**Background**

We supply motors to a large maker of labelling and pick-and-place machines, under an agreement renewed every year. It needs a three-phase stepper motor to index belts, screws and tables. Motors from any batch must be interchangeable. Bearings, seals and connectors must be catalogue types with several makers.

**Goals**

- Torque: 1.7 N m holding and 1.5 N m rated up to 300 rpm; at least 0.4 N m at 1,200 rpm; top speed 3,000 rpm.
- Step error within 6 minutes of arc.
- Rotor inertia at most 0.45 kg cm².
- Shaft loads: 50 N across the middle of the shaft end, 100 N pulling, 8 N pushing.
- Life: 20,000 running hours at an average of 600 rpm.
- A damaged connector can be replaced without disturbing rotor, bearings or stator.

**Constraints**

- Volume: 20,000 a year.
- Drive: the customer's, on 230 V mains, with a 325 V bus, 0.9 A a phase and 50 electrical cycles a turn.
- Mounting: NEMA 23. Flange 57.2 mm square; four M5 cap screws (heads 8.5 mm) on a 47.2 mm square, driven from the motor side; centring collar 38.1 ±0.025 mm, 1.6 mm high.
- Shaft end: smooth, 8 mm (+0/−0.013), 21 mm long, for a clamp coupling.
- Connector: angled M23, six poles, facing the rear beside the body. Pins 1 to 3 carry the phases; the centre pin is earth and makes first.
- Room behind the flange face: body 130 mm, connector 150 mm. Nothing more than 65 mm from the shaft axis.
- Mass: at most 1.6 kg.
- Surroundings: air up to 40 °C, on a bracket that carries heat away at 1 K/W; storage from −25 to 70 °C.
- Protection: IP56 on the body, IP41 at the shaft.
- Insulation: class F (155 °C), with basic insulation to earth.

**Design reasoning**

## What the drive and the shaft ask for

Fifty electrical cycles a turn means 50 rotor teeth, 7.2° apart. At 1,200 rpm the field alternates at 20 × 50 = 1,000 Hz, so all active iron is 0.5 mm sheet.

The 50 N side load acts 14.6 mm ahead of the front bearing's centre, and the bearings are 66.4 mm apart. The front one carries 50 × 81/66.4 = 61 N and the rear one 11 N. The front bearing also takes the 100 N pull and the preload.

## Where 1.7 N m comes from

A hybrid rotor fits: axially magnetised discs between toothed iron halves that stand half a pitch apart. At 32.5 mm diameter with 46 mm of iron, holding torque needs 1.7/(2π × 0.01625² × 0.046) = 22 kPa of pull along the surface. I estimate about 1.8 N m with warm magnets, to be tested.

| Choice | Taken | Alternative | Why it loses |
|---|---|---|---|
| Magnets | Two discs, each feeding two 11.5 mm halves | One disc with 23 mm halves | A disc has 627 mm² and a short half 1,174 mm² of surface. At 1.2 T that allows 0.64 T on average; long halves get 0.32 T |
| Rotor diameter | 32.5 mm | 36 mm, shorter | For equal torque, inertia grows with the square of diameter: 0.38 × 1.23 = 0.47 kg cm², over the limit |
| Centring | Shields sit in the stator's bore | Shields sit on the stack's outside | Any error between outline and bore would come out of a 0.1 mm air gap |
| Connector's place | Separate rear housing | On the rear shield | Its foot is 25.5 mm long and the shield 13 mm. A longer shield would hold the bearing too, so stripped threads under the connector would mean opening the motor |
| Coil joints | Ring-shaped board | Sleeved splices | Three series links, a star point and three leads are seven joints a motor, or 140,000 hand joints a year |

The stator has six poles. Their 60° pitch is 8⅓ tooth pitches, which gives the three phases their shift; opposite poles are 25 pitches apart and share a phase. Each pole has eight teeth.

A coil is 15.7 m of 0.236 mm wire, about 6.2 Ω. Two in series make a phase, and the loss is 3 × 0.9² × 12.4 = 30 W cold.

## Keeping 0.1 mm of air

Each shield has a 32.68 mm spigot for the honed 32.7 mm bore, turned in one set-up with its 22.01 mm bearing seat. Nominal clearances allow (0.02 + 0.01)/2 = 0.015 mm off centre, and the seat's position tolerance adds 0.01 mm. The size limits of spigot and seat add up to 0.012 mm more; those of the honed bore and the play in the bearings must still be counted before release. The rotor's teeth are ground on the finished shaft.

The shaft is non-magnetic stainless steel because it runs through both magnets. A magnetic one, with 76 mm² at 1.6 T, would divert 0.12 of at most 0.75 mWb. Its weakest loaded section is the 7.7 mm grinding undercut below the front bearing's rear edge: 16 MPa in bending, 2 MPa from the pull and 19 MPa in torsion, or 37 MPa combined.

## Pull, push and a stack that varies

Two 608-2Z/C3 bearings carry the shaft. The front one stands against a lip in the front shield and takes the pull. The rear one slides, and a wave spring presses it forward with 45 N/mm × 0.7 mm, or about 31 N. This exceeds the 8 N push, so the shaft stays put.

The stack varies by ±0.25 mm, so a shim of 0.1 to 1 mm is chosen for each motor. The rotor has 0.5 mm of room in front and 2.1 mm behind.

With 131 N axial and 61 N radial, the front bearing's equivalent load is about 230 N. At a catalogue rating of 3.3 kN, (3,300/230)³ million turns give about 80,000 h at 600 rpm.

## Insulation and wire ends

Film lines each slot, stands 1.7 mm out of the stack at both ends and folds over the lips. Moulded caps carry the end turns, a wedge closes each slot and parts its two phases, and a film cup lines each shield.

The winder wraps the coil ends round twelve pins in the rear cap. The board drops over these pins and makes the series links and the star point. Its header reaches through a window in the rear shield.

## Pieces and how they are made

| Piece | Material | Process, and what it asks |
|---|---|---|
| Shields, rear housing, cover | Aluminium A380 | Die casting: draft, and stock for the machined faces |
| Stator and rotor sheets | M400-50A | Stamping: half-sheared pegs lock the sheets; end sheets are pierced |
| Rotor spacer | Aluminium 5052-H32 | Stamping |
| Shaft | Stainless 303 | Turned, flat milled, seats ground: undercuts for the wheel |
| Winding caps, wedges | PPS-GF40 | Injection moulding: drafted walls |
| Slot liners | PPSU film, 0.2 mm | Die-cut, folded hot |
| Insulating cups | PPSU film, 0.3 mm | Thermoformed: rounded corners |
| Joining ring | FR4 | Etched, drilled and routed |
| Tie screws, M3 × 70 | 23MnB4 | Cold-headed, thread rolled |

Magnets, bearings, spring, shims, pins, wire, O-rings, header, plug, earth terminal and its toothed washer, M23 connector and the other screws are bought.

## Joints that seal and carry earth

O-rings of 1.5 mm cord lie in grooves 1.15 mm deep, squeezed by 0.35/1.5 = 23%. They seal both ends of the housing and both flanges of the connector's elbow. Beside them bare metal meets bare metal, which carries the earth between housing, cover, connector and rear shield. The tie screws take it on to bare spot faces in the front shield. Varnish and paint seal the stack.

Three 0.5 mm² leads run from the connector to a keyed plug. A fourth joins the earth pin to a screw in the housing. The earth pin sits 1 mm further out, so it makes first.

## Order of assembly, and service

1. Pin the stator's two packs together, fit caps and liners, wind, wedge, solder the board, varnish, and hone the bore.
2. Bond the rotor with unmagnetised discs, while a comb sets the half-pitch offset. Grind it and press on the bearings.
3. Stick the film cups in both shields. Put spring, shim, stator, rotor and front shield on the rear shield, and tighten four tie screws. They hold 6.3 mm of thread.
4. Magnetise the closed motor with one pulse. Both packs point the same way, so one pulse serves both.
5. Add the housing with its connector, the earth lead, the plug and the cover. Last, paint the outside of the stack.

For service, take off the cover, pull the plug and undo the four housing screws. Housing and connector come away together, and the motor proper stays closed.

## Check against the brief

| Target | Verdict |
|---|---|
| Holding 1.7 N m, rated 1.5 N m | To be tested; holding estimated at 1.8 |
| 0.4 N m at 1,200 rpm | To be tested; estimated at 0.7 before iron loss |
| 3,000 rpm | To be tested; under 0.1 N m is expected there |
| Step error 6′ | To be tested |
| Inertia 0.45 kg cm² | Met: 0.38. A plain iron ring gives 0.266 kg × 144.5 mm²; the grooves take off what magnets, spacer and shaft nearly put back |
| Shaft loads | Met: 37 MPa in the shaft, or 111 if the undercut's sharp corners treble it, where 303 bears about 190 before it yields and about as much in fatigue; 31 N of spring against the 8 N push |
| 20,000 h | Met for bearing fatigue; grease to be tested |
| Connector replacement | Met |
| Catalogue bearings, seals, connector | Met for the 608 bearings, O-rings and M23 connector; several makers for the heat-resistant header and plug to be confirmed |
| NEMA 23, shaft end, M23 | Met at nominal size, except under the screws: M5 heads clear the flutes' walls by 0.35 mm, but need a rounded lower edge to clear the 0.5 mm fillet at the root. The fillet must shrink to 0.25 mm, which leaves a centred head 0.1 mm, at some cost in die life. Play in the 5.1 mm holes can take half of that, so paint and casting scatter must be checked against the rest |
| Body 130, connector 150, radius 65 mm | Met: 116, 133.2 and 58.9, at the corners of the connector's flange |
| 1.6 kg | Estimated at 1.4; to be weighed |
| Class F at 40 °C | Missed by the joining ring: FR4 is commonly rated for 130 °C, so a dearer glass-epoxy laminate rated for 155 °C must replace it. Winding to be tested: 39 W hot on 1 K/W, with copper 19 K above the iron, gives about 98 °C before iron loss |
| Basic insulation | Missed: shortest surface path estimated at 1.9 mm, where IEC 60664-1 asks 2.5 mm for these plastics at 250 V and pollution degree 2. The slot liners must stand further out, on thicker cap plates; how far, and whether the end turns still fit the shields, has to be worked out. Electric strength to be tested |
| IP56 and IP41 | To be tested |
| Storage at −25 to 70 °C | To be tested |
| Customer's drive | 50 cycles a turn met; running on it to be tested |
| Interchangeable batches | The collar is toleranced; the shaft end, 7.994 mm nominal, still needs its +0/−0.013 limits in the tolerance list; spread of torque to be tested |
| 20,000 a year | To be tested on the line |

Weak spots:

- Hanging free without a bracket, the copper would reach about 152 °C before iron loss, which leaves no margin. The data sheet must forbid it.
- A push above 31 N moves the rotor back.
- No ring seals the joints between stack and shields; they and the stack itself depend on varnish and paint.
- Every motor needs its stack measured and a shim chosen.

## Short film, cool-rated board, wide fillet

The model that follows still has all three. Film and board hold up its release because the insulation depends on them. So does the fillet, since making it smaller later means adding steel to a finished die. The model also lacks the shaft end's limits, without which a clamp coupling may not fit, so they must go in first.

design.py (build123d, millimetres) builds the pieces and their assembly, and ends with product, the parts list, where each made piece names the folder of its shop programs. Its other words: bodies: what moves as one, the first standing still; joins: how the copies of a body hold; joints: a tree, each at 0 in the pose drawn; flexible: thin and springy; cables: drawn only; order: each copy with the way it comes from, and how far; show: about six seconds of the product at work; stands: false if it is held, hung or bolted down; mounted: what a wall, door or bench holds; in_place: wound, tied or threaded where it sits; yearly: how many are made in a year; spec: the ratings, loads, sizes and flows of such a product; drives: what moves each axis; tools: tool points with their payload; tolerances: datums, sizes and fits that matter, by piece. Part 1 of 2:

FILE: design.py
"""Three-phase hybrid stepper motor with a 57 mm flange and an angled M23 connector: 1.5 N m, 0.9 A, 325 V.

Pieces of the motor are built about its axis: z runs from the flange to the rear, y points to the connector.
"""
import math

from build123d import *


# Mounting face: NEMA 23
FRAME = 57.2
FLANGE_T = 5
FLANGE_R = 5
FLANGE_EDGE = 0.7
MOUNT_SQUARE = 47.2
MOUNT_D = 5.1
MOUNT_SINK = 6.2
COLLAR_D = 38.1
COLLAR_H = 1.6
RELIEF_D = 47
RELIEF_DEPTH = 0.4
COLLAR_ROOT = 0.2  # the collar is turned this far below the flange face
SHAFT_HOLE = 15
POCKET_AT, POCKET_L, POCKET_W, POCKET_DEPTH = 12.9, 7.8, 4.3, 1

# Fluted section of the body, with a screw position in each of its eight lobes
FLUTE_R = 4.6
LOBE_R = 3.5
LOBE_X, LOBE_Y = 14.8, 24.5
TIE_SPOTS = [(-LOBE_X, LOBE_Y), (-LOBE_Y, -LOBE_X), (LOBE_X, -LOBE_Y), (LOBE_Y, LOBE_X)]  # tie screws and cover screws
HOUSING_SPOTS = [(-x, y) for x, y in TIE_SPOTS]  # housing screws, and the spare recesses of the flange
RECESS_D, RECESS_DEPTH = 6.2, 2.3
SPOT_FACE_D = 6  # the tie screws' heads bear on bare metal and earth the front shield
RECESS_GAP = 3  # where a recess opens through the flange's edge
SPARE_D, SPARE_DEPTH = 3, 2
NOTCH_R = 3.2

# Lengths along the axis
FRONT_L = 9
STACK_L = 57
REAR_L = 13
SPIGOT_H = 1.2
BODY_L = 116
COVER_T = 5
SEAM = 0.4  # chamfers that mark the joints of the housing
REAR_Z = FRONT_L + STACK_L
HOUSING_Z = REAR_Z + REAR_L
COVER_Z = BODY_L - COVER_T
HOUSING_L = COVER_Z - HOUSING_Z

# Seals: the bare, machined faces of each joint meet and carry the earth; an O-ring lies in a groove between them
CORD = 1.5
SEAL_GROOVE_W, SEAL_GROOVE_DEPTH = 2, 1.15  # 23% squeeze, 77% fill
SEAL_STRETCH = 0.3  # on the bore, so that a ring stays in a groove that faces down
HOUSING_SEAL, COVER_SEAL, CONNECTOR_SEAL = 48, 46, 18  # the rings' bores
FACE_RELIEF = 0.15  # inside the groove the casting stands back and is left raw

# Die casting and machining
STOCK = 0.4
DRAFT = 2
STEEP_DRAFT = 5  # on shallow pockets and pins
CAST_R = 1
LEAD_IN = 0.3
M3, M3_PITCH, M3_CLEAR = 3, 0.5, 3.4
M25, M25_PITCH, M25_CLEAR = 2.5, 0.45, 2.7
DRILL_POINT = 140

# Stator: six poles of eight teeth
SHEET = 0.5
STATOR_W = 56.6
DIE_ROLL = 0.2  # the blanked edge shows as a seam where a pack begins; on the sheets within a pack it is left out
PACKS = 2
POLES, FIRST_POLE = 6, 30
POLE_TEETH, POLE_TOOTH_PITCH = 8, 7.05
POLE_W = 9
SHOE_BACK = 18.4
SLOT_BOTTOM, SLOT_ROOF_ANGLE = 23.6, 11
SLOT_MOUTH = 2.2
SLOT_R, LIP_R = 0.5, 0.3
GROOVE_W = 1.2
STATOR_GROOVE_DEPTH = 0.8
LOCK_D, LOCK_H, LOCK_GRIP = 2, 0.25, 0.02  # half-sheared pegs that interlock the sheets
KEY_D, KEY_AT = 2, 23.9  # two holes behind opposite poles take the pins between the packs and the pegs of both caps
KEY_SPOTS = [(0, -KEY_AT), (0, KEY_AT)]
STACK_PIN_L, STACK_PIN_WALL, STACK_PIN_SLOT, STACK_PIN_TAPER = 16, 0.4, 0.24, 0.45  # ISO 8752

# Rotor: two packs, each a magnet between two halves of 50 teeth
ROTOR_D = 32.5
AIR_GAP = 0.1
BORE = ROTOR_D + 2 * AIR_GAP
ROTOR_TEETH = 50
ROTOR_GROOVE_DEPTH = 0.9
GROOVE_PHASE = 90 + 360 / ROTOR_TEETH / 4  # a quarter pitch off the flat: a half that is turned over stands half a pitch off
HALF_L = 11.5
ROTOR_LOCKS, ROTOR_LOCK_AT = 4, 10.5
MAGNET_D, MAGNET_T = 30, 2
SPACER_D, SPACER_T = 28, 2  # it parts the south half of one pack from the north half of the next
GLUE_GAP = 0.05  # a side, in magnets and spacer
SHEET_PLAY, FLAT_PLAY = 0.025, 0.06  # glue gaps of the sheets, round the ground seat and over its flat
ROTOR_PACK_L = 2 * HALF_L + MAGNET_T
ROTOR_L = 2 * ROTOR_PACK_L + SPACER_T
ROTOR_END_GAP = 0.5  # to the front hub; the 2.1 at the rear take the spring's travel and the scatter of both stacks
ROTOR_Z = FRONT_L + SPIGOT_H + ROTOR_END_GAP

# Shaft and two 608-2Z bearings with C3 play
SHAFT_OUT = 21
SHAFT_END_D = 7.994  # 8 +0 -0.013, for a clamp coupling
JOURNAL_D = 8.004  # the middle of 8 k5, which leaves the warm bearings their play
SEAT_D, SEAT_FLAT = 10, 4.3
SHOULDER_D = 11.5
TIP_CHAMFER = 0.4
UNDERCUT_W, UNDERCUT_DEPTH = 1, 0.15  # run-out for the grinding wheel
CENTRE_D = 2.5
BEARING_BORE, BEARING_D, BEARING_W = 8, 22, 7
BALL_CIRCLE, BALL_D = 15, 4
FRONT_BEARING_Z = 0.6
REAR_BEARING_Z = REAR_Z + 1
SHAFT_REAR = REAR_BEARING_Z + BEARING_W
SHIM_BORE, SHIM_D, SHIM_T = 16, 21.85, 0.5  # DIN 988, chosen from 0.1 to 1 to suit the measured stack
WAVE_D, WAVE_BORE, WAVE_T = 21.6, 17.8, 0.3
WAVE_FREE, WAVE_H = 1.9, 1.2  # free and fitted: 31 N at 45 N/mm
WAVE_BITE = 0.3  # it is drawn this far into the seat that it presses on

# Inside the shields
SEAT_BORE = 22.01  # the middle of 22 H7
SPIGOT_D = BORE - 0.02
HUB_R = SPIGOT_D / 2 + 0.3
ROOM_R = 25.9
FRONT_FLOOR, FRONT_ROOM_CORNER = 2.1, 1.8
REAR_WALL = 2.5
REAR_DRAFT = 1.3
REAR_SEAT_FLOOR = SHAFT_REAR + SHIM_T + WAVE_H - REAR_Z
REAR_RELIEF_D = 16
PILOT_H, PILOT_T, PILOT_ARC, PILOT_PLAY = 2, 1.8, 16, 0.2
TIE_THREAD = 7.4
HOUSING_SCREW_L, HOUSING_THREAD = 35, 6.7
WINDOW_W, WINDOW_H, WINDOW_Y, WINDOW_R = 13, 5.9, -20.1, 1.8

# Tie screws: M3, low head with a T10 six-lobe socket
TIE_HEAD_D, TIE_HEAD_H, TIE_HEAD_R = 5.5, 2.1, 0.4
TORX_OUTER, TORX_INNER, TORX_DEPTH = 2.8, 2.05, 1.2
TIE_L, TIE_SHANK, TIE_ROLLED = 70, 2.7, 10

# Winding and its class F insulation
LINER_T, LINER_R = 0.2, 0.35
LINER_OUT, LINER_FLAP = 1.7, 1.2  # it stands out of the stack at both ends, and is folded over both lips of the mouth
CAP_T, CAP_H, CAP_PLAY = 1.9, 5.9, 0.05
CAP_D, CAP_BORE, CAP_FLANGE_BORE, CAP_CORNER = 50, 34.6, 35.1, 0.7
FRONT_CAP_H = 5.4  # lower than the rear one, to clear the cup
CAP_DRAFT, CAP_LEAD_IN = 1, 4
CAP_PEG_D, CAP_PEG_L = 1.9, 3  # the pegs enter the stack before the cap meets the liners
SADDLE_H, WIRE_EDGE = 2.2, 0.6
COIL_BUILD = 2.5
TAIL_D, WRAP_D, WRAP_H = 0.3, 1.6, 1.3
WEDGE_W, WEDGE_T, WEDGE_PLAY = 3.8, 0.9, 0.1
CUP_T, CUP_PLAY, CUP_RIM, CUP_R = 0.3, 0.05, 2.1, 1.1
CUP_WINDOW_W, CUP_WINDOW_H, CUP_WINDOW_R = 10.5, 5.3, 1

# Terminal pins in the rear cap, each side of a pole; the winder wraps the wire's ends round them
TERMINAL_AT, TERMINAL_ANGLE = 23.3, 24
TERMINAL_D, TERMINAL_L, TERMINAL_Z, TERMINAL_GRIP = 1, 6.7, 3, 0.05
BOSS_D = 2.6
POST_AT, POST_T, POST_W, POST_KEY_W = 24.2, 1.2, 4, 2

# Joining ring with its header and plug
RING_D, RING_BORE, RING_T = 49.8, 35.2, 1.2
RING_STAND = 7.8
RING_Z = REAR_Z + RING_STAND
RING_KEY_ANGLE, RING_NOTCH_R = 90, 1.4
TERMINAL_HOLE = 1.3
HEADER_Y, HEADER_PITCH, HEADER_HOLE = -20.4, 3, 1.02
HEADER_W, HEADER_T, HEADER_H = 9.65, 3.9, 9.9
PLUG_H = 17.6  # mated, above the board
PIN_W, PIN_TAIL, PIN_H = 0.64, 1.8, 8
SOCKET_D, SOCKET_NOSE, SOCKET_BACK = 1.6, 6.4, 5.7

# Rear housing and cover
HOUSING_DRAFT = 0.9
HOUSING_BORE, BORE_DRAFT = 48, 1.7
HOUSING_REAR_BORE = HOUSING_BORE - 2 * (HOUSING_L + STOCK) * math.tan(math.radians(BORE_DRAFT))
HOUSING_NOTCH = 2.8
PAD_W = 26.4
LEAD_HOLE = 15
RIB_Y, RIB_R = 24.4, 2.7  # under the connector's screws
LUG_X, LUG_W, LUG_Z = 17.8, 7, 19.8  # earth lug
LUG_SEAT_D, LUG_SINK = 10, 4.5  # its bare seat faces the cover
COVER_W = 56.4
COVER_WALL = 2.2
COVER_NOTCH = 2.6
COVER_EDGE = 0.8
COVER_SCREW_L, COVER_THREAD = 8, 6.5

# Angled M23 connector on a 25 mm flange
ELBOW_Z = BODY_L - 21.5
ELBOW_TOP = 58
ELBOW_W = 25.5
ELBOW_HOLES = 19.8
ELBOW_FOOT = 1.6
ELBOW_CHAMFER = 3
ELBOW_R = (ELBOW_W - ELBOW_HOLES) / 2
ELBOW_BORE, ELBOW_THROAT = 17, 12.8
ELBOW_RECESS_D, ELBOW_RECESS = 16, 2.8  # behind the insert
ELBOW_REACH = 16.7  # from the foot's centre to the rear flange face
ELBOW_EDGE = 0.3  # the seams at both of its flanges are chamfers, as the faces meet metal to metal for the earth
ELBOW_Y = FRAME / 2
BARREL_Y = ELBOW_TOP - ELBOW_W / 2
SHELL_Z = ELBOW_Z + ELBOW_REACH
SHELL_FLANGE, SHELL_L, SHELL_NECK = 1.5, 22, 21
SHELL_THREAD_D, SHELL_THREAD_L = 23, 11  # M23 x 1, for the nut of the motor cable
SHELL_MOUTH = 19.6
INSERT_L, INSERT_FLANGE = 11, 1
CONTACT_CIRCLE, CONTACT_D, CONTACT_CRIMP, CONTACT_OUT = 10.4, 2.8, 4, 7
CONTACT_SUNK = 2.5  # the crimps end this deep inside the insert
CONTACTS = [(CONTACT_CIRCLE / 2 * math.sin(math.radians(a)), CONTACT_CIRCLE / 2 * math.cos(math.radians(a))) for a in (252, 180, 108, 36, 324)] + [(0, 0)]
EARTH_AHEAD = 1  # the centre pin sits further out in the insert, so that the earth makes first and breaks last
CONTACT_SEATS = [(x, y, 0) for x, y in CONTACTS[:-1]] + [(*CONTACTS[-1], EARTH_AHEAD)]
FOOT_SCREW_L, FOOT_THREAD = 6, 5.1
SHELL_SCREW_L = 5

# Leads and earth
LEAD_D = 1.5
EARTH_SCREW_L = 8
WASHER_T = 0.4
TAG_T, TAG_L, TAG_BARREL, TAG_ANGLE = 0.8, 11, 3.2, 250


def slope(angle):
    return math.tan(math.radians(angle))


def polar(radius, angle):
    return radius * math.cos(math.radians(angle)), radius * math.sin(math.radians(angle))


def meet(first, second):
    """The corner of two lines, each given by the angle of its normal and its distance from the axis."""
    (a, b), (c, d) = polar(1, first[0]), polar(1, second[0])
    return (first[1] * d - second[1] * b) / (a * d - b * c), (a * second[1] - c * first[1]) / (a * d - b * c)


def half_section(points):
    """A section to revolve about z, from (r, z) or (r, z, corner radius)."""
    with BuildSketch(Plane.XZ) as section:
        Polygon(*[p[:2] for p in points], align=None)
        for r, z, radius in (p for p in points if len(p) == 3):
            fillet(section.vertices().sort_by_distance((r, z, 0))[0], radius)
    return section.sketch


def drafted(sketch, start, end, angle):
    """A prism from z = start to z = end that narrows by the draft angle."""
    with BuildPart() as prism:
        extrude(Pos(0, 0, start) * sketch, amount=end - start, dir=(0, 0, 1))
        sides = [face for face in prism.faces() if abs(face.normal_at().Z) < 0.5]
        draft(sides, Plane((0, 0, start), z_dir=(0, 0, end - start)), angle)
    return prism.part


def pin(d, start, end, angle=STEEP_DRAFT):
    """A round core pin or boss, d across at z = start."""
    with BuildPart() as cone:
        revolve(half_section([(0, start), (d / 2, start), (d / 2 - abs(end - start) * slope(angle), end), (0, end)]), Axis.Z)
    return cone.part


def drill_depth(thread, pitch):
    return thread + 1.5 * pitch + 0.15


def tapped_hole(d, pitch, thread):
    """A blind tapped hole with a sunk mouth, from z = 0 downward."""
    core, depth = (d - pitch) / 2, drill_depth(thread, pitch)
    with BuildPart() as hole:
        revolve(half_section([(0, 0), (d / 2 + 0.1, 0), (d / 2, -0.1), (d / 2, -thread), (core, -thread), (core, -depth),
                              (0, -depth - core / slope(DRILL_POINT / 2))]), Axis.Z)
    return hole.part


def rounded_square(width, radius):
    with BuildSketch() as square:
        RectangleRounded(width, width, radius)
    return square.sketch


def body_outline(width):
    """The body's section: a square, fluted at the corners for the heads of the mounting screws."""
    inset = (FRAME - width) / 2
    flute = FRAME - MOUNT_SQUARE + 2 * (FLUTE_R + inset)
    with BuildSketch() as outline:
        Rectangle(width, width)
        with GridLocations(FRAME, FRAME, 2, 2):
            RectangleRounded(flute, flute, FLUTE_R + inset, mode=Mode.SUBTRACT)
        fillet([v for v in outline.vertices() if max(abs(v.X), abs(v.Y)) > width / 2 - 0.01], LOBE_R - inset)
    return outline.sketch


def screw_notches(spots, top, depth):
    """Room for a screw's head in each lobe, open to both of its sides."""
    size = 4 * NOTCH_R
    notch = drafted(rounded_square(size, NOTCH_R + depth * slope(STEEP_DRAFT)), top, top - depth, STEEP_DRAFT)
    shift = size / 2 - NOTCH_R - depth * slope(STEEP_DRAFT)
    return [Pos(x + math.copysign(shift, x), y + math.copysign(shift, y)) * notch for x, y in spots]


def seal_groove(bore):
    """The groove of an O-ring, from z = 0 downward."""
    inner = bore + SEAL_STRETCH
    return Pos(0, 0, -SEAL_GROOVE_DEPTH) * ring(inner + 2 * SEAL_GROOVE_W, inner, SEAL_GROOVE_DEPTH)


def o_ring(bore):
    """At its free size; z = 0 is its middle plane."""
    with BuildPart() as seal:
        Torus((bore + CORD) / 2, CORD / 2)
    return seal.part


def pilots(d, start, end):
    """Four arcs on the diagonals that centre a piece in the housing's bore."""
    lean = abs(end - start) * slope(STEEP_DRAFT)
    with BuildPart() as ring:
        revolve(half_section([(d / 2, start), (d / 2 - lean, end - math.copysign(LEAD_IN, end - start)), (d / 2 - lean - LEAD_IN, end),
                              (d / 2 - PILOT_T + lean, end), (d / 2 - PILOT_T, start)]), Axis.Z)
        with BuildSketch() as sector:
            Polygon((0, 0), polar(d, -PILOT_ARC / 2), polar(d, PILOT_ARC / 2), align=None)
        add(drafted(sector.sketch, start, end, STEEP_DRAFT), mode=Mode.INTERSECT)
    return [Rot(0, 0, angle) * ring.part for angle in range(45, 360, 90)]


def shield_turning(face):
    """What the lathe takes off a shield's stator side, whose seat lies at z = 0 and faces the way of face (1 or -1)."""
    r, root = SPIGOT_D / 2, -0.3
    points = [(FRAME, 0), (ROOM_R - 1, 0), (HUB_R + 0.5, 0), (HUB_R + 0.5, root), (r, root, 0.2), (r, SPIGOT_H - LEAD_IN), (r - LEAD_IN, SPIGOT_H),
              (0, SPIGOT_H), (0, SPIGOT_H + 1), (FRAME, SPIGOT_H + 1)]
    return half_section([(p[0], face * p[1], *p[2:]) for p in points])


def bearing_seat(mouth, floor):
    r, way = SEAT_BORE / 2, math.copysign(1, floor - mouth)
    return half_section([(0, mouth), (r + LEAD_IN, mouth), (r, mouth + way * LEAD_IN), (r, floor, 0.2), (0, floor)])


def ring(d, bore, thickness):
    with BuildPart() as plain:
        with BuildSketch():
            Circle(d / 2)
            Circle(bore / 2, mode=Mode.SUBTRACT)
        extrude(amount=thickness)
    return plain.part


def front_shield_casting():
    top, hub_top, seat_floor = FRONT_L + STOCK, FRONT_L + SPIGOT_H, FRONT_BEARING_Z + STOCK
    lean = (top - FRONT_FLOOR) * slope(DRAFT)
    collar, seat = COLLAR_D / 2 + STOCK, SEAT_BORE / 2 - STOCK
    with BuildPart() as casting:
        add(drafted(rounded_square(FRAME, FLANGE_R), FLANGE_T, -STOCK, DRAFT))
        chamfer(casting.faces().sort_by(Axis.Z)[0].edges(), FLANGE_EDGE + STOCK)
        body = add(drafted(body_outline(FRAME), FLANGE_T, top, DRAFT))
        with BuildPart(mode=Mode.PRIVATE) as blend:  # where the flutes meet the flange
            add(body)
            extrude(Pos(0, 0, FLANGE_T) * rounded_square(FRAME + 4, FLANGE_R), amount=-1)
            fillet(blend.faces().filter_by(Plane.XY).sort_by(Axis.Z)[1].inner_wires()[0].edges(), CAST_R / 2)
            extrude(Pos(0, 0, FLANGE_T) * rounded_square(FRAME - 0.3, FLANGE_R), amount=CAST_R, mode=Mode.INTERSECT)
        add(blend.part)
        add(pin(RELIEF_D + 0.1, -STOCK, RELIEF_DEPTH), mode=Mode.SUBTRACT)
        add(pin(2 * collar, RELIEF_DEPTH, -COLLAR_H))
        fillet([edge for edge in casting.edges().filter_by(GeomType.CIRCLE) if abs(edge.radius - collar) < 0.01], CAST_R / 2)
        # Room for the coil ends, and the hub with its bearing pocket
        add(pin(2 * HUB_R, top, hub_top))
        revolve(half_section([(HUB_R, top), (HUB_R + lean, FRONT_FLOOR, CAST_R), (ROOM_R - lean - FRONT_ROOM_CORNER, FRONT_FLOOR, CAST_R),
                              (ROOM_R - lean + 0.07, FRONT_FLOOR + FRONT_ROOM_CORNER, CAST_R), (ROOM_R, top)]), Axis.Z, mode=Mode.SUBTRACT)
        revolve(half_section([(0, hub_top), (seat + 0.1, hub_top), (seat - 0.35, seat_floor, CAST_R), (0, seat_floor)]), Axis.Z, mode=Mode.SUBTRACT)
        add(pin(SHAFT_HOLE, -COLLAR_H, seat_floor), mode=Mode.SUBTRACT)
        with BuildSketch(mode=Mode.PRIVATE) as oblong:
            SlotOverall(POCKET_L, POCKET_W)
        with PolarLocations(POCKET_AT, 4):
            add(drafted(oblong.sketch, -COLLAR_H, POCKET_DEPTH - COLLAR_H, 3 * STEEP_DRAFT), mode=Mode.SUBTRACT)
        with BuildSketch(mode=Mode.PRIVATE) as gap:
            with Locations((RECESS_D / 2, 0)):
                Rectangle(RECESS_D, RECESS_GAP)
        for x, y in TIE_SPOTS + HOUSING_SPOTS:
            with Locations(Location((x, y), 90 * round(math.degrees(math.atan2(y, x)) / 90))):
                add(pin(RECESS_D, -STOCK, RECESS_DEPTH - STOCK * ((x, y) in TIE_SPOTS), 1.5 * DRAFT), mode=Mode.SUBTRACT)
                add(drafted(gap.sketch, -STOCK, FLANGE_EDGE + 0.1, STEEP_DRAFT), mode=Mode.SUBTRACT)
        with Locations(*HOUSING_SPOTS):
            add(pin(SPARE_D, RECESS_DEPTH, RECESS_DEPTH + SPARE_DEPTH), mode=Mode.SUBTRACT)
    return casting.part


def make_front_shield():
    collar = COLLAR_D / 2
    with BuildPart() as shield:
        add(front_shield_casting())
        revolve(Pos(0, 0, FRONT_L) * shield_turning(1), Axis.Z, mode=Mode.SUBTRACT)
        revolve(bearing_seat(FRONT_L + SPIGOT_H, FRONT_BEARING_Z), Axis.Z, mode=Mode.SUBTRACT)
        revolve(half_section([(FRAME, 0), (collar + 1, 0), (collar + 1, COLLAR_ROOT), (collar, COLLAR_ROOT, 0.2), (collar, LEAD_IN - COLLAR_H),
                              (collar - LEAD_IN, -COLLAR_H), (FRAME, -COLLAR_H)]), Axis.Z, mode=Mode.SUBTRACT)
        with Locations(Plane.XY.reverse()):
            with GridLocations(MOUNT_SQUARE, MOUNT_SQUARE, 2, 2):
                CounterSinkHole(MOUNT_D / 2, MOUNT_SINK / 2, FLANGE_T, 90)
        with Locations(*TIE_SPOTS):
            Hole(M3_CLEAR / 2)
            Cylinder(SPOT_FACE_D / 2, RECESS_DEPTH, align=(Align.CENTER, Align.CENTER, Align.MIN), mode=Mode.SUBTRACT)
    return shield.part


SHIELD_PILOT_D = HOUSING_BORE - 2 * PILOT_PLAY
COVER_PILOT_D = HOUSING_REAR_BORE - 2 * PILOT_PLAY


def rear_shield_casting():
    hub_top, floor, seat_floor = -SPIGOT_H, REAR_L - REAR_WALL, REAR_SEAT_FLOOR - STOCK
    lean = (floor + STOCK) * slope(DRAFT)
    seat = SEAT_BORE / 2 - STOCK
    with BuildPart() as casting:
        add(drafted(body_outline(FRAME), REAR_L - SEAM, REAR_L + STOCK, 45))
        add(drafted(body_outline(FRAME), REAR_L - SEAM, -STOCK, REAR_DRAFT))
        # Room for the coil ends and the joining ring, the hub, the pilots and the header's window
        add(pin(2 * HUB_R, -STOCK, hub_top))
        revolve(half_section([(HUB_R, -STOCK), (HUB_R + lean, floor, CAST_R / 2), (ROOM_R - lean, floor, CAST_R / 2), (ROOM_R, -STOCK)]), Axis.Z, mode=Mode.SUBTRACT)
        revolve(half_section([(0, hub_top), (seat + 0.1, hub_top), (seat - 0.35, seat_floor, CAST_R), (REAR_RELIEF_D / 2, seat_floor),
                              (REAR_RELIEF_D / 2 - 0.3, floor, CAST_R), (0, floor)]), Axis.Z, mode=Mode.SUBTRACT)
        add(pin(HOUSING_SEAL + SEAL_GROOVE_W, REAR_L + STOCK, REAR_L - FACE_RELIEF), mode=Mode.SUBTRACT)
        add(pilots(SHIELD_PILOT_D, REAR_L - FACE_RELIEF, REAR_L + PILOT_H))
        with BuildSketch(mode=Mode.PRIVATE) as window:
            with Locations((0, WINDOW_Y)):
                RectangleRounded(WINDOW_W, WINDOW_H, WINDOW_R)
        add(drafted(window.sketch, REAR_L, floor - CAST_R / 2, 2 * DRAFT), mode=Mode.SUBTRACT)
    return casting.part


def make_rear_shield():
    with BuildPart() as shield:
        add(rear_shield_casting())
        revolve(shield_turning(-1), Axis.Z, mode=Mode.SUBTRACT)
        revolve(bearing_seat(-SPIGOT_H, REAR_SEAT_FLOOR), Axis.Z, mode=Mode.SUBTRACT)
        with Locations(*TIE_SPOTS):
            add(tapped_hole(M3, M3_PITCH, TIE_THREAD), rotation=(180, 0, 0), mode=Mode.SUBTRACT)
        with Locations((0, 0, REAR_L)):
            add(ring(2 * FRAME, HOUSING_SEAL + SEAL_STRETCH, STOCK), mode=Mode.SUBTRACT)
            add(seal_groove(HOUSING_SEAL), mode=Mode.SUBTRACT)
        with Locations(*[(x, y, REAR_L) for x, y in HOUSING_SPOTS]):
            add(tapped_hole(M3, M3_PITCH, HOUSING_THREAD), mode=Mode.SUBTRACT)
    return shield.part


PAD_Z = ELBOW_Z - HOUSING_Z
FOOT_SPOTS = [(x * ELBOW_HOLES / 2, PAD_Z + z * ELBOW_HOLES / 2) for x, z in ((-1, -1), (1, -1), (1, 1), (-1, 1))]


def lead_hole_core(length):
    """The side core of the hole under the connector, which reaches this far above the pad."""
    return Pos(0, FRAME / 2, PAD_Z) * Rot(-90, 0, 0) * pin(LEAD_HOLE + 2 * length * slope(1.5 * DRAFT), length, -9, 1.5 * DRAFT)


def rear_housing_casting():
    top = HOUSING_L + STOCK
    with BuildPart() as casting:
        add(drafted(body_outline(FRAME), -STOCK, top, HOUSING_DRAFT))
        chamfer(casting.faces().sort_by(Axis.Z)[-1].edges(), SEAM + STOCK)
        with BuildSketch(mode=Mode.PRIVATE) as pad:
            with Locations((0, FRAME / 2 - 0.5)):
                Rectangle(PAD_W + 0.6, 2.6)
        add(drafted(pad.sketch, -STOCK, PAD_Z + PAD_W / 2, HOUSING_DRAFT))
        # The bore with two ribs and the earth lug
        with BuildSketch(mode=Mode.PRIVATE) as bore:
            Circle(HOUSING_BORE / 2)
            with Locations((-ELBOW_HOLES / 2, RIB_Y), (ELBOW_HOLES / 2, RIB_Y)):
                Circle(RIB_R, mode=Mode.SUBTRACT)
            fillet([v for v in bore.vertices() if v.Y > 1], 2 * CAST_R)
        add(drafted(bore.sketch, -STOCK, top, BORE_DRAFT), mode=Mode.SUBTRACT)
        with BuildSketch(mode=Mode.PRIVATE) as lug:
            with Locations((LUG_X, 0)):
                Circle(LUG_W / 2 + 0.3)
                Rectangle(HOUSING_BORE / 2 + 1 - LUG_X, LUG_W + 0.6, align=(Align.MIN, Align.CENTER))
        add(drafted(lug.sketch, top, LUG_Z, DRAFT))
        fillet([edge for edge in casting.edges(Select.NEW) if edge.center().Z < HOUSING_L and abs(edge.center().Y) < LUG_W], CAST_R / 2)
        add(screw_notches(HOUSING_SPOTS, top, HOUSING_NOTCH + STOCK), mode=Mode.SUBTRACT)
        add(lead_hole_core(2), mode=Mode.SUBTRACT)
    return casting.part


def make_rear_housing():
    with BuildPart() as housing:
        add(rear_housing_casting())
        split(bisect_by=Plane.XY, keep=Keep.TOP)
        split(bisect_by=Plane.XY.offset(HOUSING_L), keep=Keep.BOTTOM)
        split(bisect_by=Plane.ZX.offset(FRAME / 2), keep=Keep.BOTTOM)
        with Locations(*HOUSING_SPOTS):
            Hole(M3_CLEAR / 2)
        with Locations((LUG_X, 0, HOUSING_L)):
            CounterBoreHole(M3 / 2, LUG_SEAT_D / 2, LUG_SINK)
        with Locations(*[(x, y, HOUSING_L) for x, y in TIE_SPOTS]):
            add(tapped_hole(M3, M3_PITCH, COVER_THREAD), mode=Mode.SUBTRACT)
        with Locations(*[(x, FRAME / 2, z) for x, z in FOOT_SPOTS]):
            add(tapped_hole(M25, M25_PITCH, FOOT_THREAD), rotation=(-90, 0, 0), mode=Mode.SUBTRACT)
        with Locations((0, FRAME / 2, PAD_Z)):
            add(seal_groove(CONNECTOR_SEAL), rotation=(-90, 0, 0), mode=Mode.SUBTRACT)
    return housing.part


def rear_cover_casting():
    pocket, floor = COVER_PILOT_D / 2 - PILOT_T - 0.3, COVER_T - COVER_WALL
    with BuildPart() as casting:
        add(drafted(body_outline(COVER_W), -STOCK, COVER_T, 1.2 * DRAFT))
        fillet(casting.faces().sort_by(Axis.Z)[-1].edges(), COVER_EDGE)
        add(screw_notches(TIE_SPOTS, COVER_T + 1, COVER_NOTCH + 1), mode=Mode.SUBTRACT)
        with Locations(*TIE_SPOTS):
            add(pin(M3_CLEAR, -STOCK, COVER_T - COVER_NOTCH, -STEEP_DRAFT), mode=Mode.SUBTRACT)
        # Pocket and pilots
        add(pin(COVER_SEAL + SEAL_GROOVE_W, -STOCK, FACE_RELIEF), mode=Mode.SUBTRACT)
        revolve(half_section([(0, 0), (pocket, 0), (pocket - 0.3, floor, CAST_R), (0, floor)]), Axis.Z, mode=Mode.SUBTRACT)
        add(pilots(COVER_PILOT_D, FACE_RELIEF, -PILOT_H))
    return casting.part


def make_rear_cover():
    with BuildPart() as cover:
        add(rear_cover_casting())
        with Locations(Plane.XY.reverse()):
            add(ring(2 * FRAME, COVER_SEAL + SEAL_STRETCH, STOCK), mode=Mode.SUBTRACT)
            add(seal_groove(COVER_SEAL), mode=Mode.SUBTRACT)
    return cover.part


POLE_ANGLES = [FIRST_POLE + k * 360 / POLES for k in range(POLES)]
HALF_POLE = 180 / POLES
SLOT_ANGLES = [pole - HALF_POLE for pole in POLE_ANGLES]
TERMINAL_SPOTS = [polar(TERMINAL_AT, pole + side * TERMINAL_ANGLE) for pole in POLE_ANGLES for side in (-1, 1)]
STATOR_GROOVES = [pole + (k - POLE_TEETH / 2) * POLE_TOOTH_PITCH for pole in POLE_ANGLES for k in range(1, POLE_TEETH)]
ROTOR_GROOVES = [GROOVE_PHASE + k * 360 / ROTOR_TEETH for k in range(ROTOR_TEETH)]
ROTOR_LOCK_SPOTS = [polar(ROTOR_LOCK_AT, 45 + k * 360 / ROTOR_LOCKS) for k in range(ROTOR_LOCKS)]


def slot_corners(inset):
    """The wall of the slot that lies along x, from one lip round to the other, this far inside the iron."""
    shoe, side, roof = (0, SHOE_BACK + inset), (HALF_POLE - 90, POLE_W / 2 + inset), (SLOT_ROOF_ANGLE, SLOT_BOTTOM - inset)
    upper = [(SHOE_BACK + inset, SLOT_MOUTH / 2 - inset), meet(shoe, side), meet(side, roof)]
    return upper + [meet(roof, (90, 0))] + [(x, -y) for x, y in reversed(upper)]


def slot_outline(inset, radius):
    """A slot with its mouth, open to the bore."""
    corners, mouth = slot_corners(inset), SLOT_MOUTH / 2 - inset
    with BuildSketch() as slot:
        Polygon((BORE / 2 - 1, -mouth), *reversed(corners), (BORE / 2 - 1, mouth), align=None)
        for corner, r in zip(corners, [LIP_R + inset, *[radius] * (len(corners) - 2), LIP_R + inset]):
            fillet(slot.vertices().sort_by_distance((*corner, 0))[0], r)
    return slot.sketch


def interlocked(outline, spots, pierced):
    """One sheet of a stack. Its pegs go into the pits of the next; the end sheet has holes for them."""
    with BuildPart() as sheet:
        extrude(outline, amount=SHEET)
        with Locations(*[(x, y, SHEET) for x, y in spots]):
            Hole(LOCK_D / 2, SHEET if pierced else LOCK_H)
        if not pierced:
            with Locations(*spots):
                Cylinder((LOCK_D + LOCK_GRIP) / 2, LOCK_H, align=(Align.CENTER, Align.CENTER, Align.MAX))
    return sheet.part


def stator_outline():
    with BuildSketch() as outline:
        add(body_outline(STATOR_W))
        Circle(BORE / 2, mode=Mode.SUBTRACT)
        with PolarLocations(0, POLES, SLOT_ANGLES[0]):
            add(slot_outline(0, SLOT_R), mode=Mode.SUBTRACT)
        with Locations(*[Location(polar(BORE / 2, angle), angle) for angle in STATOR_GROOVES]):
            SlotOverall(2 * STATOR_GROOVE_DEPTH, GROOVE_W, mode=Mode.SUBTRACT)
        with Locations(*TIE_SPOTS):
            Circle(M3_CLEAR / 2, mode=Mode.SUBTRACT)
        with Locations(*KEY_SPOTS):
            Circle(KEY_D / 2, mode=Mode.SUBTRACT)
    return outline.sketch


def make_stator_lamination():
    return interlocked(stator_outline(), HOUSING_SPOTS, False)


def make_stator_end_lamination():
    with BuildPart() as sheet:
        add(interlocked(stator_outline(), HOUSING_SPOTS, True))
        chamfer(sheet.faces().sort_by(Axis.Z)[0].outer_wire().edges(), DIE_ROLL)
    return sheet.part


def make_stack_pin():
    """A slotted spring pin as pressed in; z = 0 is its middle."""
    with BuildPart() as tube:
        Cylinder(KEY_D / 2, STACK_PIN_L)
        chamfer(tube.edges().filter_by(GeomType.CIRCLE), STACK_PIN_TAPER, STACK_PIN_WALL / 2)
        Hole(KEY_D / 2 - STACK_PIN_WALL)
        Box(STACK_PIN_SLOT, KEY_D, STACK_PIN_L, align=(Align.CENTER, Align.MAX, Align.CENTER), mode=Mode.SUBTRACT)
    return tube.part


def rotor_outline():
    with BuildSketch() as outline:
        Circle(SEAT_D / 2 + SHEET_PLAY)
        split(bisect_by=Plane.ZX.offset(SEAT_FLAT + FLAT_PLAY), keep=Keep.BOTTOM)
        bore = outline.sketch
        Circle(ROTOR_D / 2)
        add(bore, mode=Mode.SUBTRACT)
        with Locations(*[Location(polar(ROTOR_D / 2, angle), angle) for angle in ROTOR_GROOVES]):
            SlotOverall(2 * ROTOR_GROOVE_DEPTH, GROOVE_W, mode=Mode.SUBTRACT)
    return outline.sketch


def make_rotor_lamination():
    return interlocked(rotor_outline(), ROTOR_LOCK_SPOTS, False)


def make_rotor_end_lamination():
    """Its ground chamfer leads the rotor into the stator's bore."""
    r = ROTOR_D / 2
    with BuildPart() as sheet:
        add(interlocked(rotor_outline(), ROTOR_LOCK_SPOTS, True))
        revolve(half_section([(r - LEAD_IN, 0), (r + LEAD_IN, 0), (r + LEAD_IN, 2 * LEAD_IN)]), Axis.Z, mode=Mode.SUBTRACT)
    return sheet.part


def make_magnet():
    """Both faces are alike until the closed motor is magnetised."""
    return ring(MAGNET_D, SEAT_D + 2 * GLUE_GAP, MAGNET_T)


def make_rotor_spacer():
    return ring(SPACER_D, SEAT_D + 2 * GLUE_GAP, SPACER_T)


SHOULDER_Z = FRONT_BEARING_Z + BEARING_W


def make_shaft():
    end, journal, seat, shoulder = SHAFT_END_D / 2, JOURNAL_D / 2, SEAT_D / 2, SHOULDER_D / 2
    with BuildPart() as shaft:
        revolve(half_section([(0, -SHAFT_OUT), (end - TIP_CHAMFER, -SHAFT_OUT), (end, TIP_CHAMFER - SHAFT_OUT), (end, 0), (journal, 0),
                              (journal, SHOULDER_Z), (shoulder, SHOULDER_Z), (shoulder, ROTOR_Z), (seat, ROTOR_Z),
                              (seat, REAR_BEARING_Z - LEAD_IN), (seat - LEAD_IN, REAR_BEARING_Z), (journal, REAR_BEARING_Z),
                              (journal, SHAFT_REAR - TIP_CHAMFER), (journal - TIP_CHAMFER, SHAFT_REAR),
                              (CENTRE_D / 2, SHAFT_REAR), (0, SHAFT_REAR - CENTRE_D / 2 / slope(30))]), Axis.Z)
        for d, z in ((JOURNAL_D, SHOULDER_Z - UNDERCUT_W), (SEAT_D, ROTOR_Z), (JOURNAL_D, REAR_BEARING_Z)):
            with Locations((0, 0, z)):
                add(ring(d + 1, d - 2 * UNDERCUT_DEPTH, UNDERCUT_W), mode=Mode.SUBTRACT)
        # The flat that keys the rotor's halves
        with Locations((0, SEAT_FLAT, ROTOR_Z)):
            Box(SEAT_D, SEAT_D, REAR_BEARING_Z - ROTOR_Z, align=(Align.CENTER, Align.MIN, Align.MIN), mode=Mode.SUBTRACT)
    return shaft.part


def make_slot_liner():
    """z = 0 lies on the stack's front face."""
    with BuildPart() as liner:
        with BuildSketch(Plane.XY.offset(-LINER_OUT)):
            add(slot_outline(0, LINER_R + LINER_T))
            add(slot_outline(LINER_T, LINER_R), mode=Mode.SUBTRACT)
            split(bisect_by=Plane.YZ.offset(SHOE_BACK - LINER_FLAP), keep=Keep.TOP)
        extrude(amount=STACK_L + 2 * LINER_OUT)
    return liner.part


# The faces that a coil lies on, round the pole that lies along x: each by the angle of its normal and its distance from the axis
ON_POLE = (90, POLE_W / 2 + LINER_T)
ON_SHOE = (HALF_POLE, SHOE_BACK + LINER_T)
ON_ROOF = (HALF_POLE - SLOT_ROOF_ANGLE, SLOT_BOTTOM - LINER_T)
ON_FLANGE = (0, SHOE_BACK + LINER_T)
ON_WALL = (0, meet(ON_ROOF, ON_POLE)[0])


def mirrored(points):
    return [(x, -y) for x, y in points] + points[::-1]


def winding_cap(high):
    """Plate, pegs, outer wall, inner flanges and a saddle on each pole; z = 0 lies on the stack."""
    corner, peak = meet(ON_ROOF, ON_POLE), polar(slot_corners(LINER_T)[3][0], HALF_POLE)
    with BuildSketch() as room:
        Polygon(*[(Rot(0, 0, pole) * Pos(*p)).position for pole in POLE_ANGLES for p in (*mirrored([corner]), peak)], align=None)
    with BuildSketch() as flanges:
        RegularPolygon(ON_FLANGE[1], 2 * POLES, major_radius=False, rotation=HALF_POLE / 2)
    with BuildPart() as cap:
        add(ring(CAP_D, CAP_BORE, CAP_T))
        window = drafted(slot_outline(-CAP_PLAY, SLOT_R), CAP_T, 0, -CAP_LEAD_IN)
        with PolarLocations(0, POLES, SLOT_ANGLES[0]):
            add(window, mode=Mode.SUBTRACT)
        r, shank = CAP_PEG_D / 2, CAP_PEG_L - 2 * LEAD_IN
        peg = half_section([(0, 0), (r, 0), (r - shank * slope(CAP_DRAFT), -shank), (r - LEAD_IN, -CAP_PEG_L), (0, -CAP_PEG_L)])
        with Locations(*KEY_SPOTS):
            add(revolve(peg, Axis.Z, mode=Mode.PRIVATE))
        # Wall and flanges stand over the liners' ends and keep them in place
        with BuildPart(mode=Mode.PRIVATE) as wall:
            add(pin(CAP_D, CAP_T, high, CAP_DRAFT))
            add(drafted(room.sketch, CAP_T, high, -CAP_DRAFT), mode=Mode.SUBTRACT)
        add(wall.part)
        with BuildPart(mode=Mode.PRIVATE) as inner:
            add(drafted(flanges.sketch, CAP_T, high, CAP_DRAFT / 2))
            add(pin(CAP_FLANGE_BORE, CAP_T, high, -2 * CAP_DRAFT), mode=Mode.SUBTRACT)
            with BuildSketch(mode=Mode.PRIVATE) as mouth:
                Rectangle(FRAME, SLOT_MOUTH + 2 * CAP_PLAY)
            with Locations(*[Rot(0, 0, angle) for angle in SLOT_ANGLES[:POLES // 2]]):
                add(drafted(mouth.sketch, CAP_T, high, -CAP_DRAFT), mode=Mode.SUBTRACT)
        add(inner.part)
        with BuildPart(mode=Mode.PRIVATE) as saddle:
            with BuildSketch(Plane.YZ.offset(SHOE_BACK)):
                with Locations((0, SADDLE_H)):
                    RectangleRounded(2 * ON_POLE[1], SADDLE_H, WIRE_EDGE, align=(Align.CENTER, Align.MAX))
                with Locations((0, CAP_T)):
                    Rectangle(POLE_W - 2 * CAP_PLAY, high, align=(Align.CENTER, Align.MIN), mode=Mode.INTERSECT)
            extrude(amount=SLOT_BOTTOM - SHOE_BACK)
        with PolarLocations(0, POLES, FIRST_POLE):
            add(saddle.part)
    return cap.part


def make_front_winding_cap():
    with BuildPart() as cap:
        add(winding_cap(FRONT_CAP_H))
        # Its rim clears the corner of the front shield's room
        top = CAP_D / 2 - (FRONT_CAP_H - CAP_T) * slope(CAP_DRAFT) - CAP_CORNER
        revolve(half_section([(top, FRONT_CAP_H), (top + 2 * CAP_CORNER, FRONT_CAP_H - 2 * CAP_CORNER), (top + 2 * CAP_CORNER, FRONT_CAP_H)]), Axis.Z, mode=Mode.SUBTRACT)
    return cap.part


def make_rear_winding_cap():
    """With bosses for the terminal pins, five posts under the joining ring and a sixth that keys it."""
    with BuildPart() as cap:
        add(winding_cap(CAP_H))
        with Locations(*TERMINAL_SPOTS):
            add(pin(BOSS_D, CAP_T, CAP_H, CAP_DRAFT))
        with Locations(*[(x, y, CAP_H) for x, y in TERMINAL_SPOTS]):
            Hole((TERMINAL_D - TERMINAL_GRIP) / 2, CAP_H - TERMINAL_Z)
        for pole in POLE_ANGLES:
            width, top = (POST_KEY_W, TERMINAL_Z + TERMINAL_L) if pole == RING_KEY_ANGLE else (POST_W, RING_STAND)
            with BuildSketch(mode=Mode.PRIVATE) as post:
                with Locations(Location(polar(POST_AT, pole), pole)):
                    SlotOverall(width, POST_T, rotation=90)
            add(drafted(post.sketch, CAP_H, top, CAP_DRAFT))
    return cap.part


def make_terminal_pin():
    """Its point finds the hole of the joining ring."""
    r = TERMINAL_D / 2
    with BuildPart() as terminal:
        revolve(half_section([(0, 0), (r - 0.1, 0), (r, 0.2), (r, TERMINAL_L - 0.5), (r - LEAD_IN, TERMINAL_L), (0, TERMINAL_L)]), Axis.Z)
    return terminal.part


def make_coil():
    """105 turns of 0.236 mm wire, 6.2 ohm, wound tight on the liners round the pole that lies along x; each end is wrapped round its pin."""
    # The enamelled turns fill 54% of this one solid in the slot and 55% over the saddles; the rest is varnish
    width, length, outside = 2 * ON_POLE[1], STACK_L + 2 * SADDLE_H, (90, ON_POLE[1] + COIL_BUILD)
    wrap_z = STACK_L + CAP_H
    with BuildPart() as coil:
        with BuildSketch(Plane.YZ):
            with Locations((0, STACK_L / 2)):
                RectangleRounded(width + 2 * COIL_BUILD, length + 2 * COIL_BUILD, WIRE_EDGE + COIL_BUILD)
                RectangleRounded(width, length, WIRE_EDGE, mode=Mode.SUBTRACT)
        extrude(amount=FRAME / 2)
        with BuildSketch():
            Polygon(*mirrored([meet(ON_SHOE, ON_FLANGE), meet(ON_SHOE, outside), meet(ON_ROOF, outside), meet(ON_ROOF, ON_WALL)]), align=None)
        extrude(amount=2 * STACK_L, both=True, mode=Mode.INTERSECT)
        with BuildSketch(Plane.XY.offset(-CAP_T)):  # between the saddles it fills the corners of both liners
            Circle(FRAME / 2)
            with Locations(Rot(0, 0, -HALF_POLE), Rot(0, 0, HALF_POLE)):
                add(slot_outline(LINER_T, LINER_R), mode=Mode.SUBTRACT)
        extrude(amount=STACK_L + 2 * CAP_T, mode=Mode.SUBTRACT)
        for side in (-1, 1):
            x, y = polar(TERMINAL_AT, side * TERMINAL_ANGLE)
            wrap, turns = Vector(x, y, wrap_z + WRAP_H / 2), Vector(x, side * POLE_W / 3, STACK_L + SADDLE_H + COIL_BUILD - TAIL_D)
            with BuildSketch(Plane(wrap, z_dir=turns - wrap)):
                Circle(TAIL_D / 2)
            extrude(amount=(turns - wrap).length)
            with Locations(wrap):
                Cylinder(WRAP_D / 2, WRAP_H)
                Cylinder(TERMINAL_D / 2, WRAP_H, mode=Mode.SUBTRACT)
    return coil.part


WEDGE_L = STACK_L + 2 * (SADDLE_H + COIL_BUILD)


def make_slot_wedge():
    """Its base closes the mouth, its nose lies between the liner's flaps and its web parts the two phases. y runs along the slot, z outward from the lips."""
    web = slot_corners(LINER_T)[3][0] - ON_FLANGE[1] - 2 * WEDGE_PLAY
    with BuildSketch() as base:
        Rectangle(WEDGE_W, WEDGE_L)
        chamfer(base.vertices(), WEDGE_T)
    with BuildSketch() as blade:
        SlotOverall(WEDGE_L - WEDGE_T, WEDGE_T, rotation=90)
    with BuildSketch() as nose:
        SlotOverall(STACK_L + 2 * LINER_OUT, SLOT_MOUTH - 2 * (LINER_T + WEDGE_PLAY), rotation=90)
    with BuildPart() as wedge:
        add(drafted(base.sketch, 0, WEDGE_T, CAP_DRAFT))
        add(drafted(blade.sketch, WEDGE_T, web, CAP_DRAFT / 2))
        fillet(wedge.faces().filter_by(Plane.XY).sort_by(Axis.Z)[1].inner_wires()[0].edges(), WEDGE_T / 3)
        add(drafted(nose.sketch, 0, -WEDGE_T / 2, STEEP_DRAFT))
    return wedge.part


HEADER_PINS = [(k * HEADER_PITCH, 0) for k in (-1, 0, 1)]


def make_joining_ring():
    with BuildPart() as board:
        add(ring(RING_D, RING_BORE, RING_T))
        with Locations(*TERMINAL_SPOTS):
            Hole(TERMINAL_HOLE / 2)
        with Locations(polar(POST_AT, RING_KEY_ANGLE)):
            Hole(RING_NOTCH_R)
        with Locations((0, HEADER_Y)):
            with Locations(*HEADER_PINS):
                Hole(HEADER_HOLE / 2)
    return board.part


FRONT_ROOM = (FRONT_L - FRONT_FLOOR, FRONT_ROOM_CORNER)
REAR_ROOM = (REAR_L - REAR_WALL, 0)


def room_filling(depth, corner, inset, start):
    """A shield's room for the coil ends, this far inside the cup that lines it; z = 0 lies on the stack."""
    def sides(z):
        lean = (z + STOCK) * slope(DRAFT) + CUP_PLAY + inset
        return HUB_R + lean, ROOM_R - lean

    top, r, cut = depth - inset, CUP_R - inset, corner + CUP_PLAY - inset * (2 - math.sqrt(2))
    outer = [(sides(top)[1] - cut, top, r), (sides(top - cut)[1], top - cut, r)] if corner else [(sides(top)[1], top, r)]
    with BuildPart() as filling:
        revolve(half_section([(sides(start)[0], start), (sides(top)[0], top, r), *outer, (sides(start)[1], start)]), Axis.Z)
    return filling.part


def insulating_cup(depth, corner):
    """A trough of film that lines the hub, floor and wall of a shield."""
    with BuildPart() as cup:
        add(room_filling(depth, corner, 0, CUP_RIM))
        add(room_filling(depth, corner, CUP_T, 0), mode=Mode.SUBTRACT)
    return cup.part


def make_front_insulating_cup():
    return insulating_cup(*FRONT_ROOM)


def make_rear_insulating_cup():
    with BuildPart() as cup:
        add(insulating_cup(*REAR_ROOM))
        with BuildSketch(Plane.XY.offset(REAR_ROOM[0])):
            with Locations((0, WINDOW_Y)):
                RectangleRounded(CUP_WINDOW_W, CUP_WINDOW_H, CUP_WINDOW_R)
        extrude(amount=-CUP_R, mode=Mode.SUBTRACT)
    return cup.part


def plug_towers(play):
    """The three towers of the plug; two cut corners key them."""
    with BuildSketch() as towers:
        with Locations(*HEADER_PINS):
            Rectangle(2.4 + play, 2.4 + play)
        chamfer([v for v in towers.vertices() if v.Y < 0 and v.X < -HEADER_PITCH / 2], 0.6)
    return towers.sketch


def make_header():
    """A vertical header of 3 mm pitch; z = 0 lies on the board."""
    with BuildPart() as header:
        with BuildSketch():
            Rectangle(HEADER_W, HEADER_T)
        extrude(amount=HEADER_H)
        extrude(Pos(0, 0, HEADER_H) * plug_towers(0.1), amount=-7, dir=(0, 0, 1), mode=Mode.SUBTRACT)
        with BuildSketch(Plane.YZ):
            Polygon((HEADER_T / 2, HEADER_H - 3), (HEADER_T / 2 + 0.8, HEADER_H - 3), (HEADER_T / 2, HEADER_H - 0.6), align=None)  # latch ramp
        extrude(amount=0.7, both=True)
        with Locations(*HEADER_PINS):
            add(make_header_pin(), mode=Mode.SUBTRACT)
    return header.part


def make_header_pin():
    with BuildPart() as post:
        with BuildSketch(Plane.XY.offset(-PIN_TAIL)):
            Rectangle(PIN_W, PIN_W)
        extrude(amount=PIN_TAIL + PIN_H)
    return post.part


def socket_outline():
    """A crimp socket with the barb that keeps it in the plug; z = 0 lies on the header's mouth."""
    r = SOCKET_D / 2
    return half_section([(0, -SOCKET_NOSE), (r, -SOCKET_NOSE), (r, 1), (r + 0.3, 2.5), (r, 2.5), (r, SOCKET_BACK), (0, SOCKET_BACK)])


def make_plug_socket():
    with BuildPart() as socket:
        revolve(socket_outline(), Axis.Z)
        with Locations((0, 0, -SOCKET_NOSE)):
            Box(PIN_W, PIN_W, SOCKET_NOSE - 1, align=(Align.CENTER, Align.CENTER, Align.MIN), mode=Mode.SUBTRACT)
    return socket.part


def make_plug():
    """The housing of the crimp sockets; z = 0 lies on the header's mouth."""
    back, face = PLUG_H - HEADER_H, HEADER_T / 2
    with BuildPart() as plug:
        Box(HEADER_W, HEADER_T, back, align=(Align.CENTER, Align.CENTER, Align.MIN))
        extrude(plug_towers(0), amount=-6.8, dir=(0, 0, 1))
        with BuildSketch(Plane.YZ):
            Polygon((face, 3), (face, 2), (face + 0.9, 2), (face + 0.9, -3.05), (face + 0.2, -3.05), (face + 0.9, -4.2), (face + 1.7, -4.2),
                    (face + 1.7, back - 1), (face + 0.9, back - 1), (face + 0.9, 3), align=None)  # latch
        extrude(amount=1.3, both=True)
        with Locations(*HEADER_PINS):
            add(revolve(socket_outline(), Axis.Z, mode=Mode.PRIVATE), mode=Mode.SUBTRACT)
            Hole(PIN_W)
        with Locations(*[(x, y, back) for x, y in HEADER_PINS]):
            Hole(LEAD_D / 2 + 0.2, back - SOCKET_BACK)
    return plug.part

def make_bearing_inner_ring():
    with BuildPart() as inner:
        add(ring(12.2, BEARING_BORE, BEARING_W))
        chamfer(inner.edges().filter_by(GeomType.CIRCLE).group_by(SortBy.RADIUS)[0], 0.3)
        with Locations((0, 0, BEARING_W / 2)):
            Torus(BALL_CIRCLE / 2, BALL_D / 2 + 0.02, mode=Mode.SUBTRACT)
    return inner.part


def make_bearing_outer_ring():
    """With the balls and the two shields."""
    with BuildPart() as outer:
        add(ring(BEARING_D, 12.8, BEARING_W))
        chamfer(outer.edges().filter_by(GeomType.CIRCLE).group_by(SortBy.RADIUS)[-1], 0.3)
        with Locations((0, 0, 0), (0, 0, BEARING_W)):
            Cylinder(9.4, 0.5, mode=Mode.SUBTRACT)
        with Locations((0, 0, BEARING_W / 2)):
            Torus(BALL_CIRCLE / 2, BALL_D / 2)
    return outer.part


def make_shim():
    return ring(SHIM_D, SHIM_BORE, SHIM_T)


def make_wave_spring():
    def wavy(radius):
        rise = (WAVE_H + WAVE_BITE - WAVE_T) / 2
        return Edge.make_spline([(*polar(radius, a), rise + rise * math.cos(math.radians(3 * a))) for a in range(0, 360, 10)], periodic=True)

    with BuildPart() as spring:
        extrude(Face.make_surface_from_curves(wavy(WAVE_BORE / 2), wavy(WAVE_D / 2)), amount=WAVE_T, dir=(0, 0, 1))
    return spring.part


def pan_screw(d, length):
    """ISO 7045 with a cross recess; the head bears on z = 0."""
    head, high = {M3: (5.6, 2.4), M25: (5, 2.1)}[d]
    tip = 0.12 * d
    with BuildPart() as screw:
        with BuildSketch(Plane.XZ):
            with BuildLine():
                Polyline((0, high), (0, -length), (d / 2 - tip, -length), (d / 2, tip - length), (d / 2, 0), (head / 2, 0), (head / 2, 0.6 * high))
                TangentArc((0, high), (head / 2, 0.6 * high), tangent=(1, 0))
            make_face()
        revolve(axis=Axis.Z)
        for plane in (Plane.XZ, Plane.YZ):
            with BuildSketch(plane):
                Polygon((-0.55 * d, high), (-0.15 * d, 0.3 * high), (0.15 * d, 0.3 * high), (0.55 * d, high), align=None)
            extrude(amount=0.11 * d, both=True, mode=Mode.SUBTRACT)
        add(pin(0.6 * d, high, 0.3 * high, 18), mode=Mode.SUBTRACT)
    return screw.part


def torx_corners():
    """The six-lobe socket, four corners a lobe."""
    return [polar(size / 2, lobe + angle) for lobe in range(0, 360, 60) for size, angle in ((TORX_INNER, -21), (TORX_OUTER, -9), (TORX_OUTER, 9), (TORX_INNER, 21))]


def make_tie_screw():
    """The head bears on z = 0."""
    head, shank, rolled = TIE_HEAD_D / 2, TIE_SHANK / 2, TIE_ROLLED - TIE_L
    with BuildPart() as screw:
        revolve(half_section([(0, TIE_HEAD_H), (head, TIE_HEAD_H, TIE_HEAD_R), (head, 0), (shank, 0, 0.2), (shank, rolled), (M3 / 2, rolled),
                              (M3 / 2, -TIE_L), (0, -TIE_L)]), Axis.Z)
        with BuildSketch(Plane.XY.offset(TIE_HEAD_H)):
            Polygon(*torx_corners(), align=None)
        extrude(amount=-TORX_DEPTH, mode=Mode.SUBTRACT)
    return screw.part


def make_toothed_washer():
    with BuildPart() as washer:
        with BuildSketch():
            Circle(3)
            Circle(1.6, mode=Mode.SUBTRACT)
            with PolarLocations(3, 6):
                Rectangle(1.4, 1, mode=Mode.SUBTRACT)
        extrude(amount=WASHER_T)
    return washer.part


def make_earth_terminal():
    with BuildPart() as terminal:
        with BuildSketch():
            Circle(3)
            Rectangle(TAG_L - 4, 2, align=(Align.MIN, Align.CENTER))
            Circle(1.6, mode=Mode.SUBTRACT)
        extrude(amount=TAG_T)
        with BuildSketch(Plane.YZ.offset(TAG_L)):
            with Locations((0, TAG_BARREL / 2)):
                Circle(TAG_BARREL / 2)
                Circle(TAG_BARREL / 2 - TAG_T + 0.05, mode=Mode.SUBTRACT)
        extrude(amount=-5)
    return terminal.part


def make_connector_elbow():
    """x across, y to the rear, z up from the foot."""
    high, axis = ELBOW_TOP - ELBOW_Y, BARREL_Y - ELBOW_Y
    boss = ELBOW_W / 2 - 0.3
    rear = Plane((0, ELBOW_REACH, axis), x_dir=(1, 0, 0), z_dir=(0, -1, 0))
    with BuildPart() as elbow:
        Box(ELBOW_W, ELBOW_W, high, align=(Align.CENTER, Align.CENTER, Align.MIN))
        chamfer(elbow.edges().group_by(Axis.Z)[-1].sort_by(Axis.Y)[:3], ELBOW_CHAMFER)
        with BuildSketch():
            with GridLocations(ELBOW_W, ELBOW_W, 2, 2):
                RectangleRounded(4 * ELBOW_R, 4 * ELBOW_R, ELBOW_R)
        extrude(amount=high, mode=Mode.SUBTRACT)
        extrude(rounded_square(ELBOW_W, ELBOW_R), amount=ELBOW_FOOT)
        with BuildSketch(rear):
            Circle(ELBOW_W / 2 - 0.4)
        extrude(amount=ELBOW_REACH - ELBOW_HOLES / 2 + ELBOW_R)
        with BuildSketch(Plane.XY.offset(ELBOW_FOOT)):
            with GridLocations(ELBOW_HOLES, ELBOW_HOLES, 2, 2):
                Circle(ELBOW_R - 0.2)
        extrude(amount=high, mode=Mode.SUBTRACT)  # the driver's way to the rear screws
        extrude(rear * rounded_square(ELBOW_W, ELBOW_R), amount=ELBOW_REACH - boss)
        chamfer(elbow.faces().sort_by(Axis.Y)[-1].edges() + elbow.faces().sort_by(Axis.Z)[0].edges(), ELBOW_EDGE)
        with GridLocations(ELBOW_HOLES, ELBOW_HOLES, 2, 2):
            Hole(M25_CLEAR / 2, ELBOW_FOOT)
        with BuildSketch(rear):
            with GridLocations(ELBOW_HOLES, ELBOW_HOLES, 2, 2):
                Circle(M25 / 2)
        extrude(amount=ELBOW_REACH - boss, mode=Mode.SUBTRACT)
        # The way for the leads, and the groove that seals the receptacle
        Cylinder(ELBOW_BORE / 2, axis + ELBOW_BORE / 2 + 1, align=(Align.CENTER, Align.CENTER, Align.MIN), mode=Mode.SUBTRACT)
        with BuildSketch(rear):
            Circle(ELBOW_THROAT / 2)
        extrude(amount=ELBOW_REACH, mode=Mode.SUBTRACT)
        with Locations(rear.reverse()):
            Hole(ELBOW_RECESS_D / 2, ELBOW_RECESS)
            add(seal_groove(CONNECTOR_SEAL), mode=Mode.SUBTRACT)
    return elbow.part


def barbed(d, start, end):
    """A round seat with the collar that latches in it."""
    r, middle = d / 2, INSERT_L - 3
    with BuildPart() as seat:
        revolve(half_section([(0, start), (r, start), (r, middle - 1), (r + 0.4, middle - 1), (r + 0.4, middle), (r, middle + 1), (r, end), (0, end)]), Axis.Z)
    return seat.part


def make_connector_shell():
    thread, neck, mouth = SHELL_THREAD_D / 2, SHELL_NECK / 2, SHELL_MOUTH / 2
    with BuildPart() as shell:
        extrude(rounded_square(ELBOW_W, ELBOW_R), amount=SHELL_FLANGE)
        with GridLocations(ELBOW_HOLES, ELBOW_HOLES, 2, 2):
            Hole(M25_CLEAR / 2)
        revolve(half_section([(0, SHELL_FLANGE), (neck, SHELL_FLANGE), (neck, SHELL_L - SHELL_THREAD_L), (thread - 0.5, SHELL_L - SHELL_THREAD_L),
                              (thread, SHELL_L - SHELL_THREAD_L + 0.5), (thread, SHELL_L - 0.7), (thread - 0.7, SHELL_L), (0, SHELL_L)]), Axis.Z)
        revolve(half_section([(0, INSERT_L), (mouth, INSERT_L), (mouth, SHELL_L), (0, SHELL_L)]), Axis.Z, mode=Mode.SUBTRACT)
        add(barbed(ELBOW_BORE, 0, INSERT_L), mode=Mode.SUBTRACT)
        with Locations((0, mouth, INSERT_L + INSERT_FLANGE)):
            Cylinder(0.9, SHELL_L - INSERT_L - INSERT_FLANGE - 1, align=(Align.CENTER, Align.CENTER, Align.MIN))  # the key for the cable plug
    return shell.part
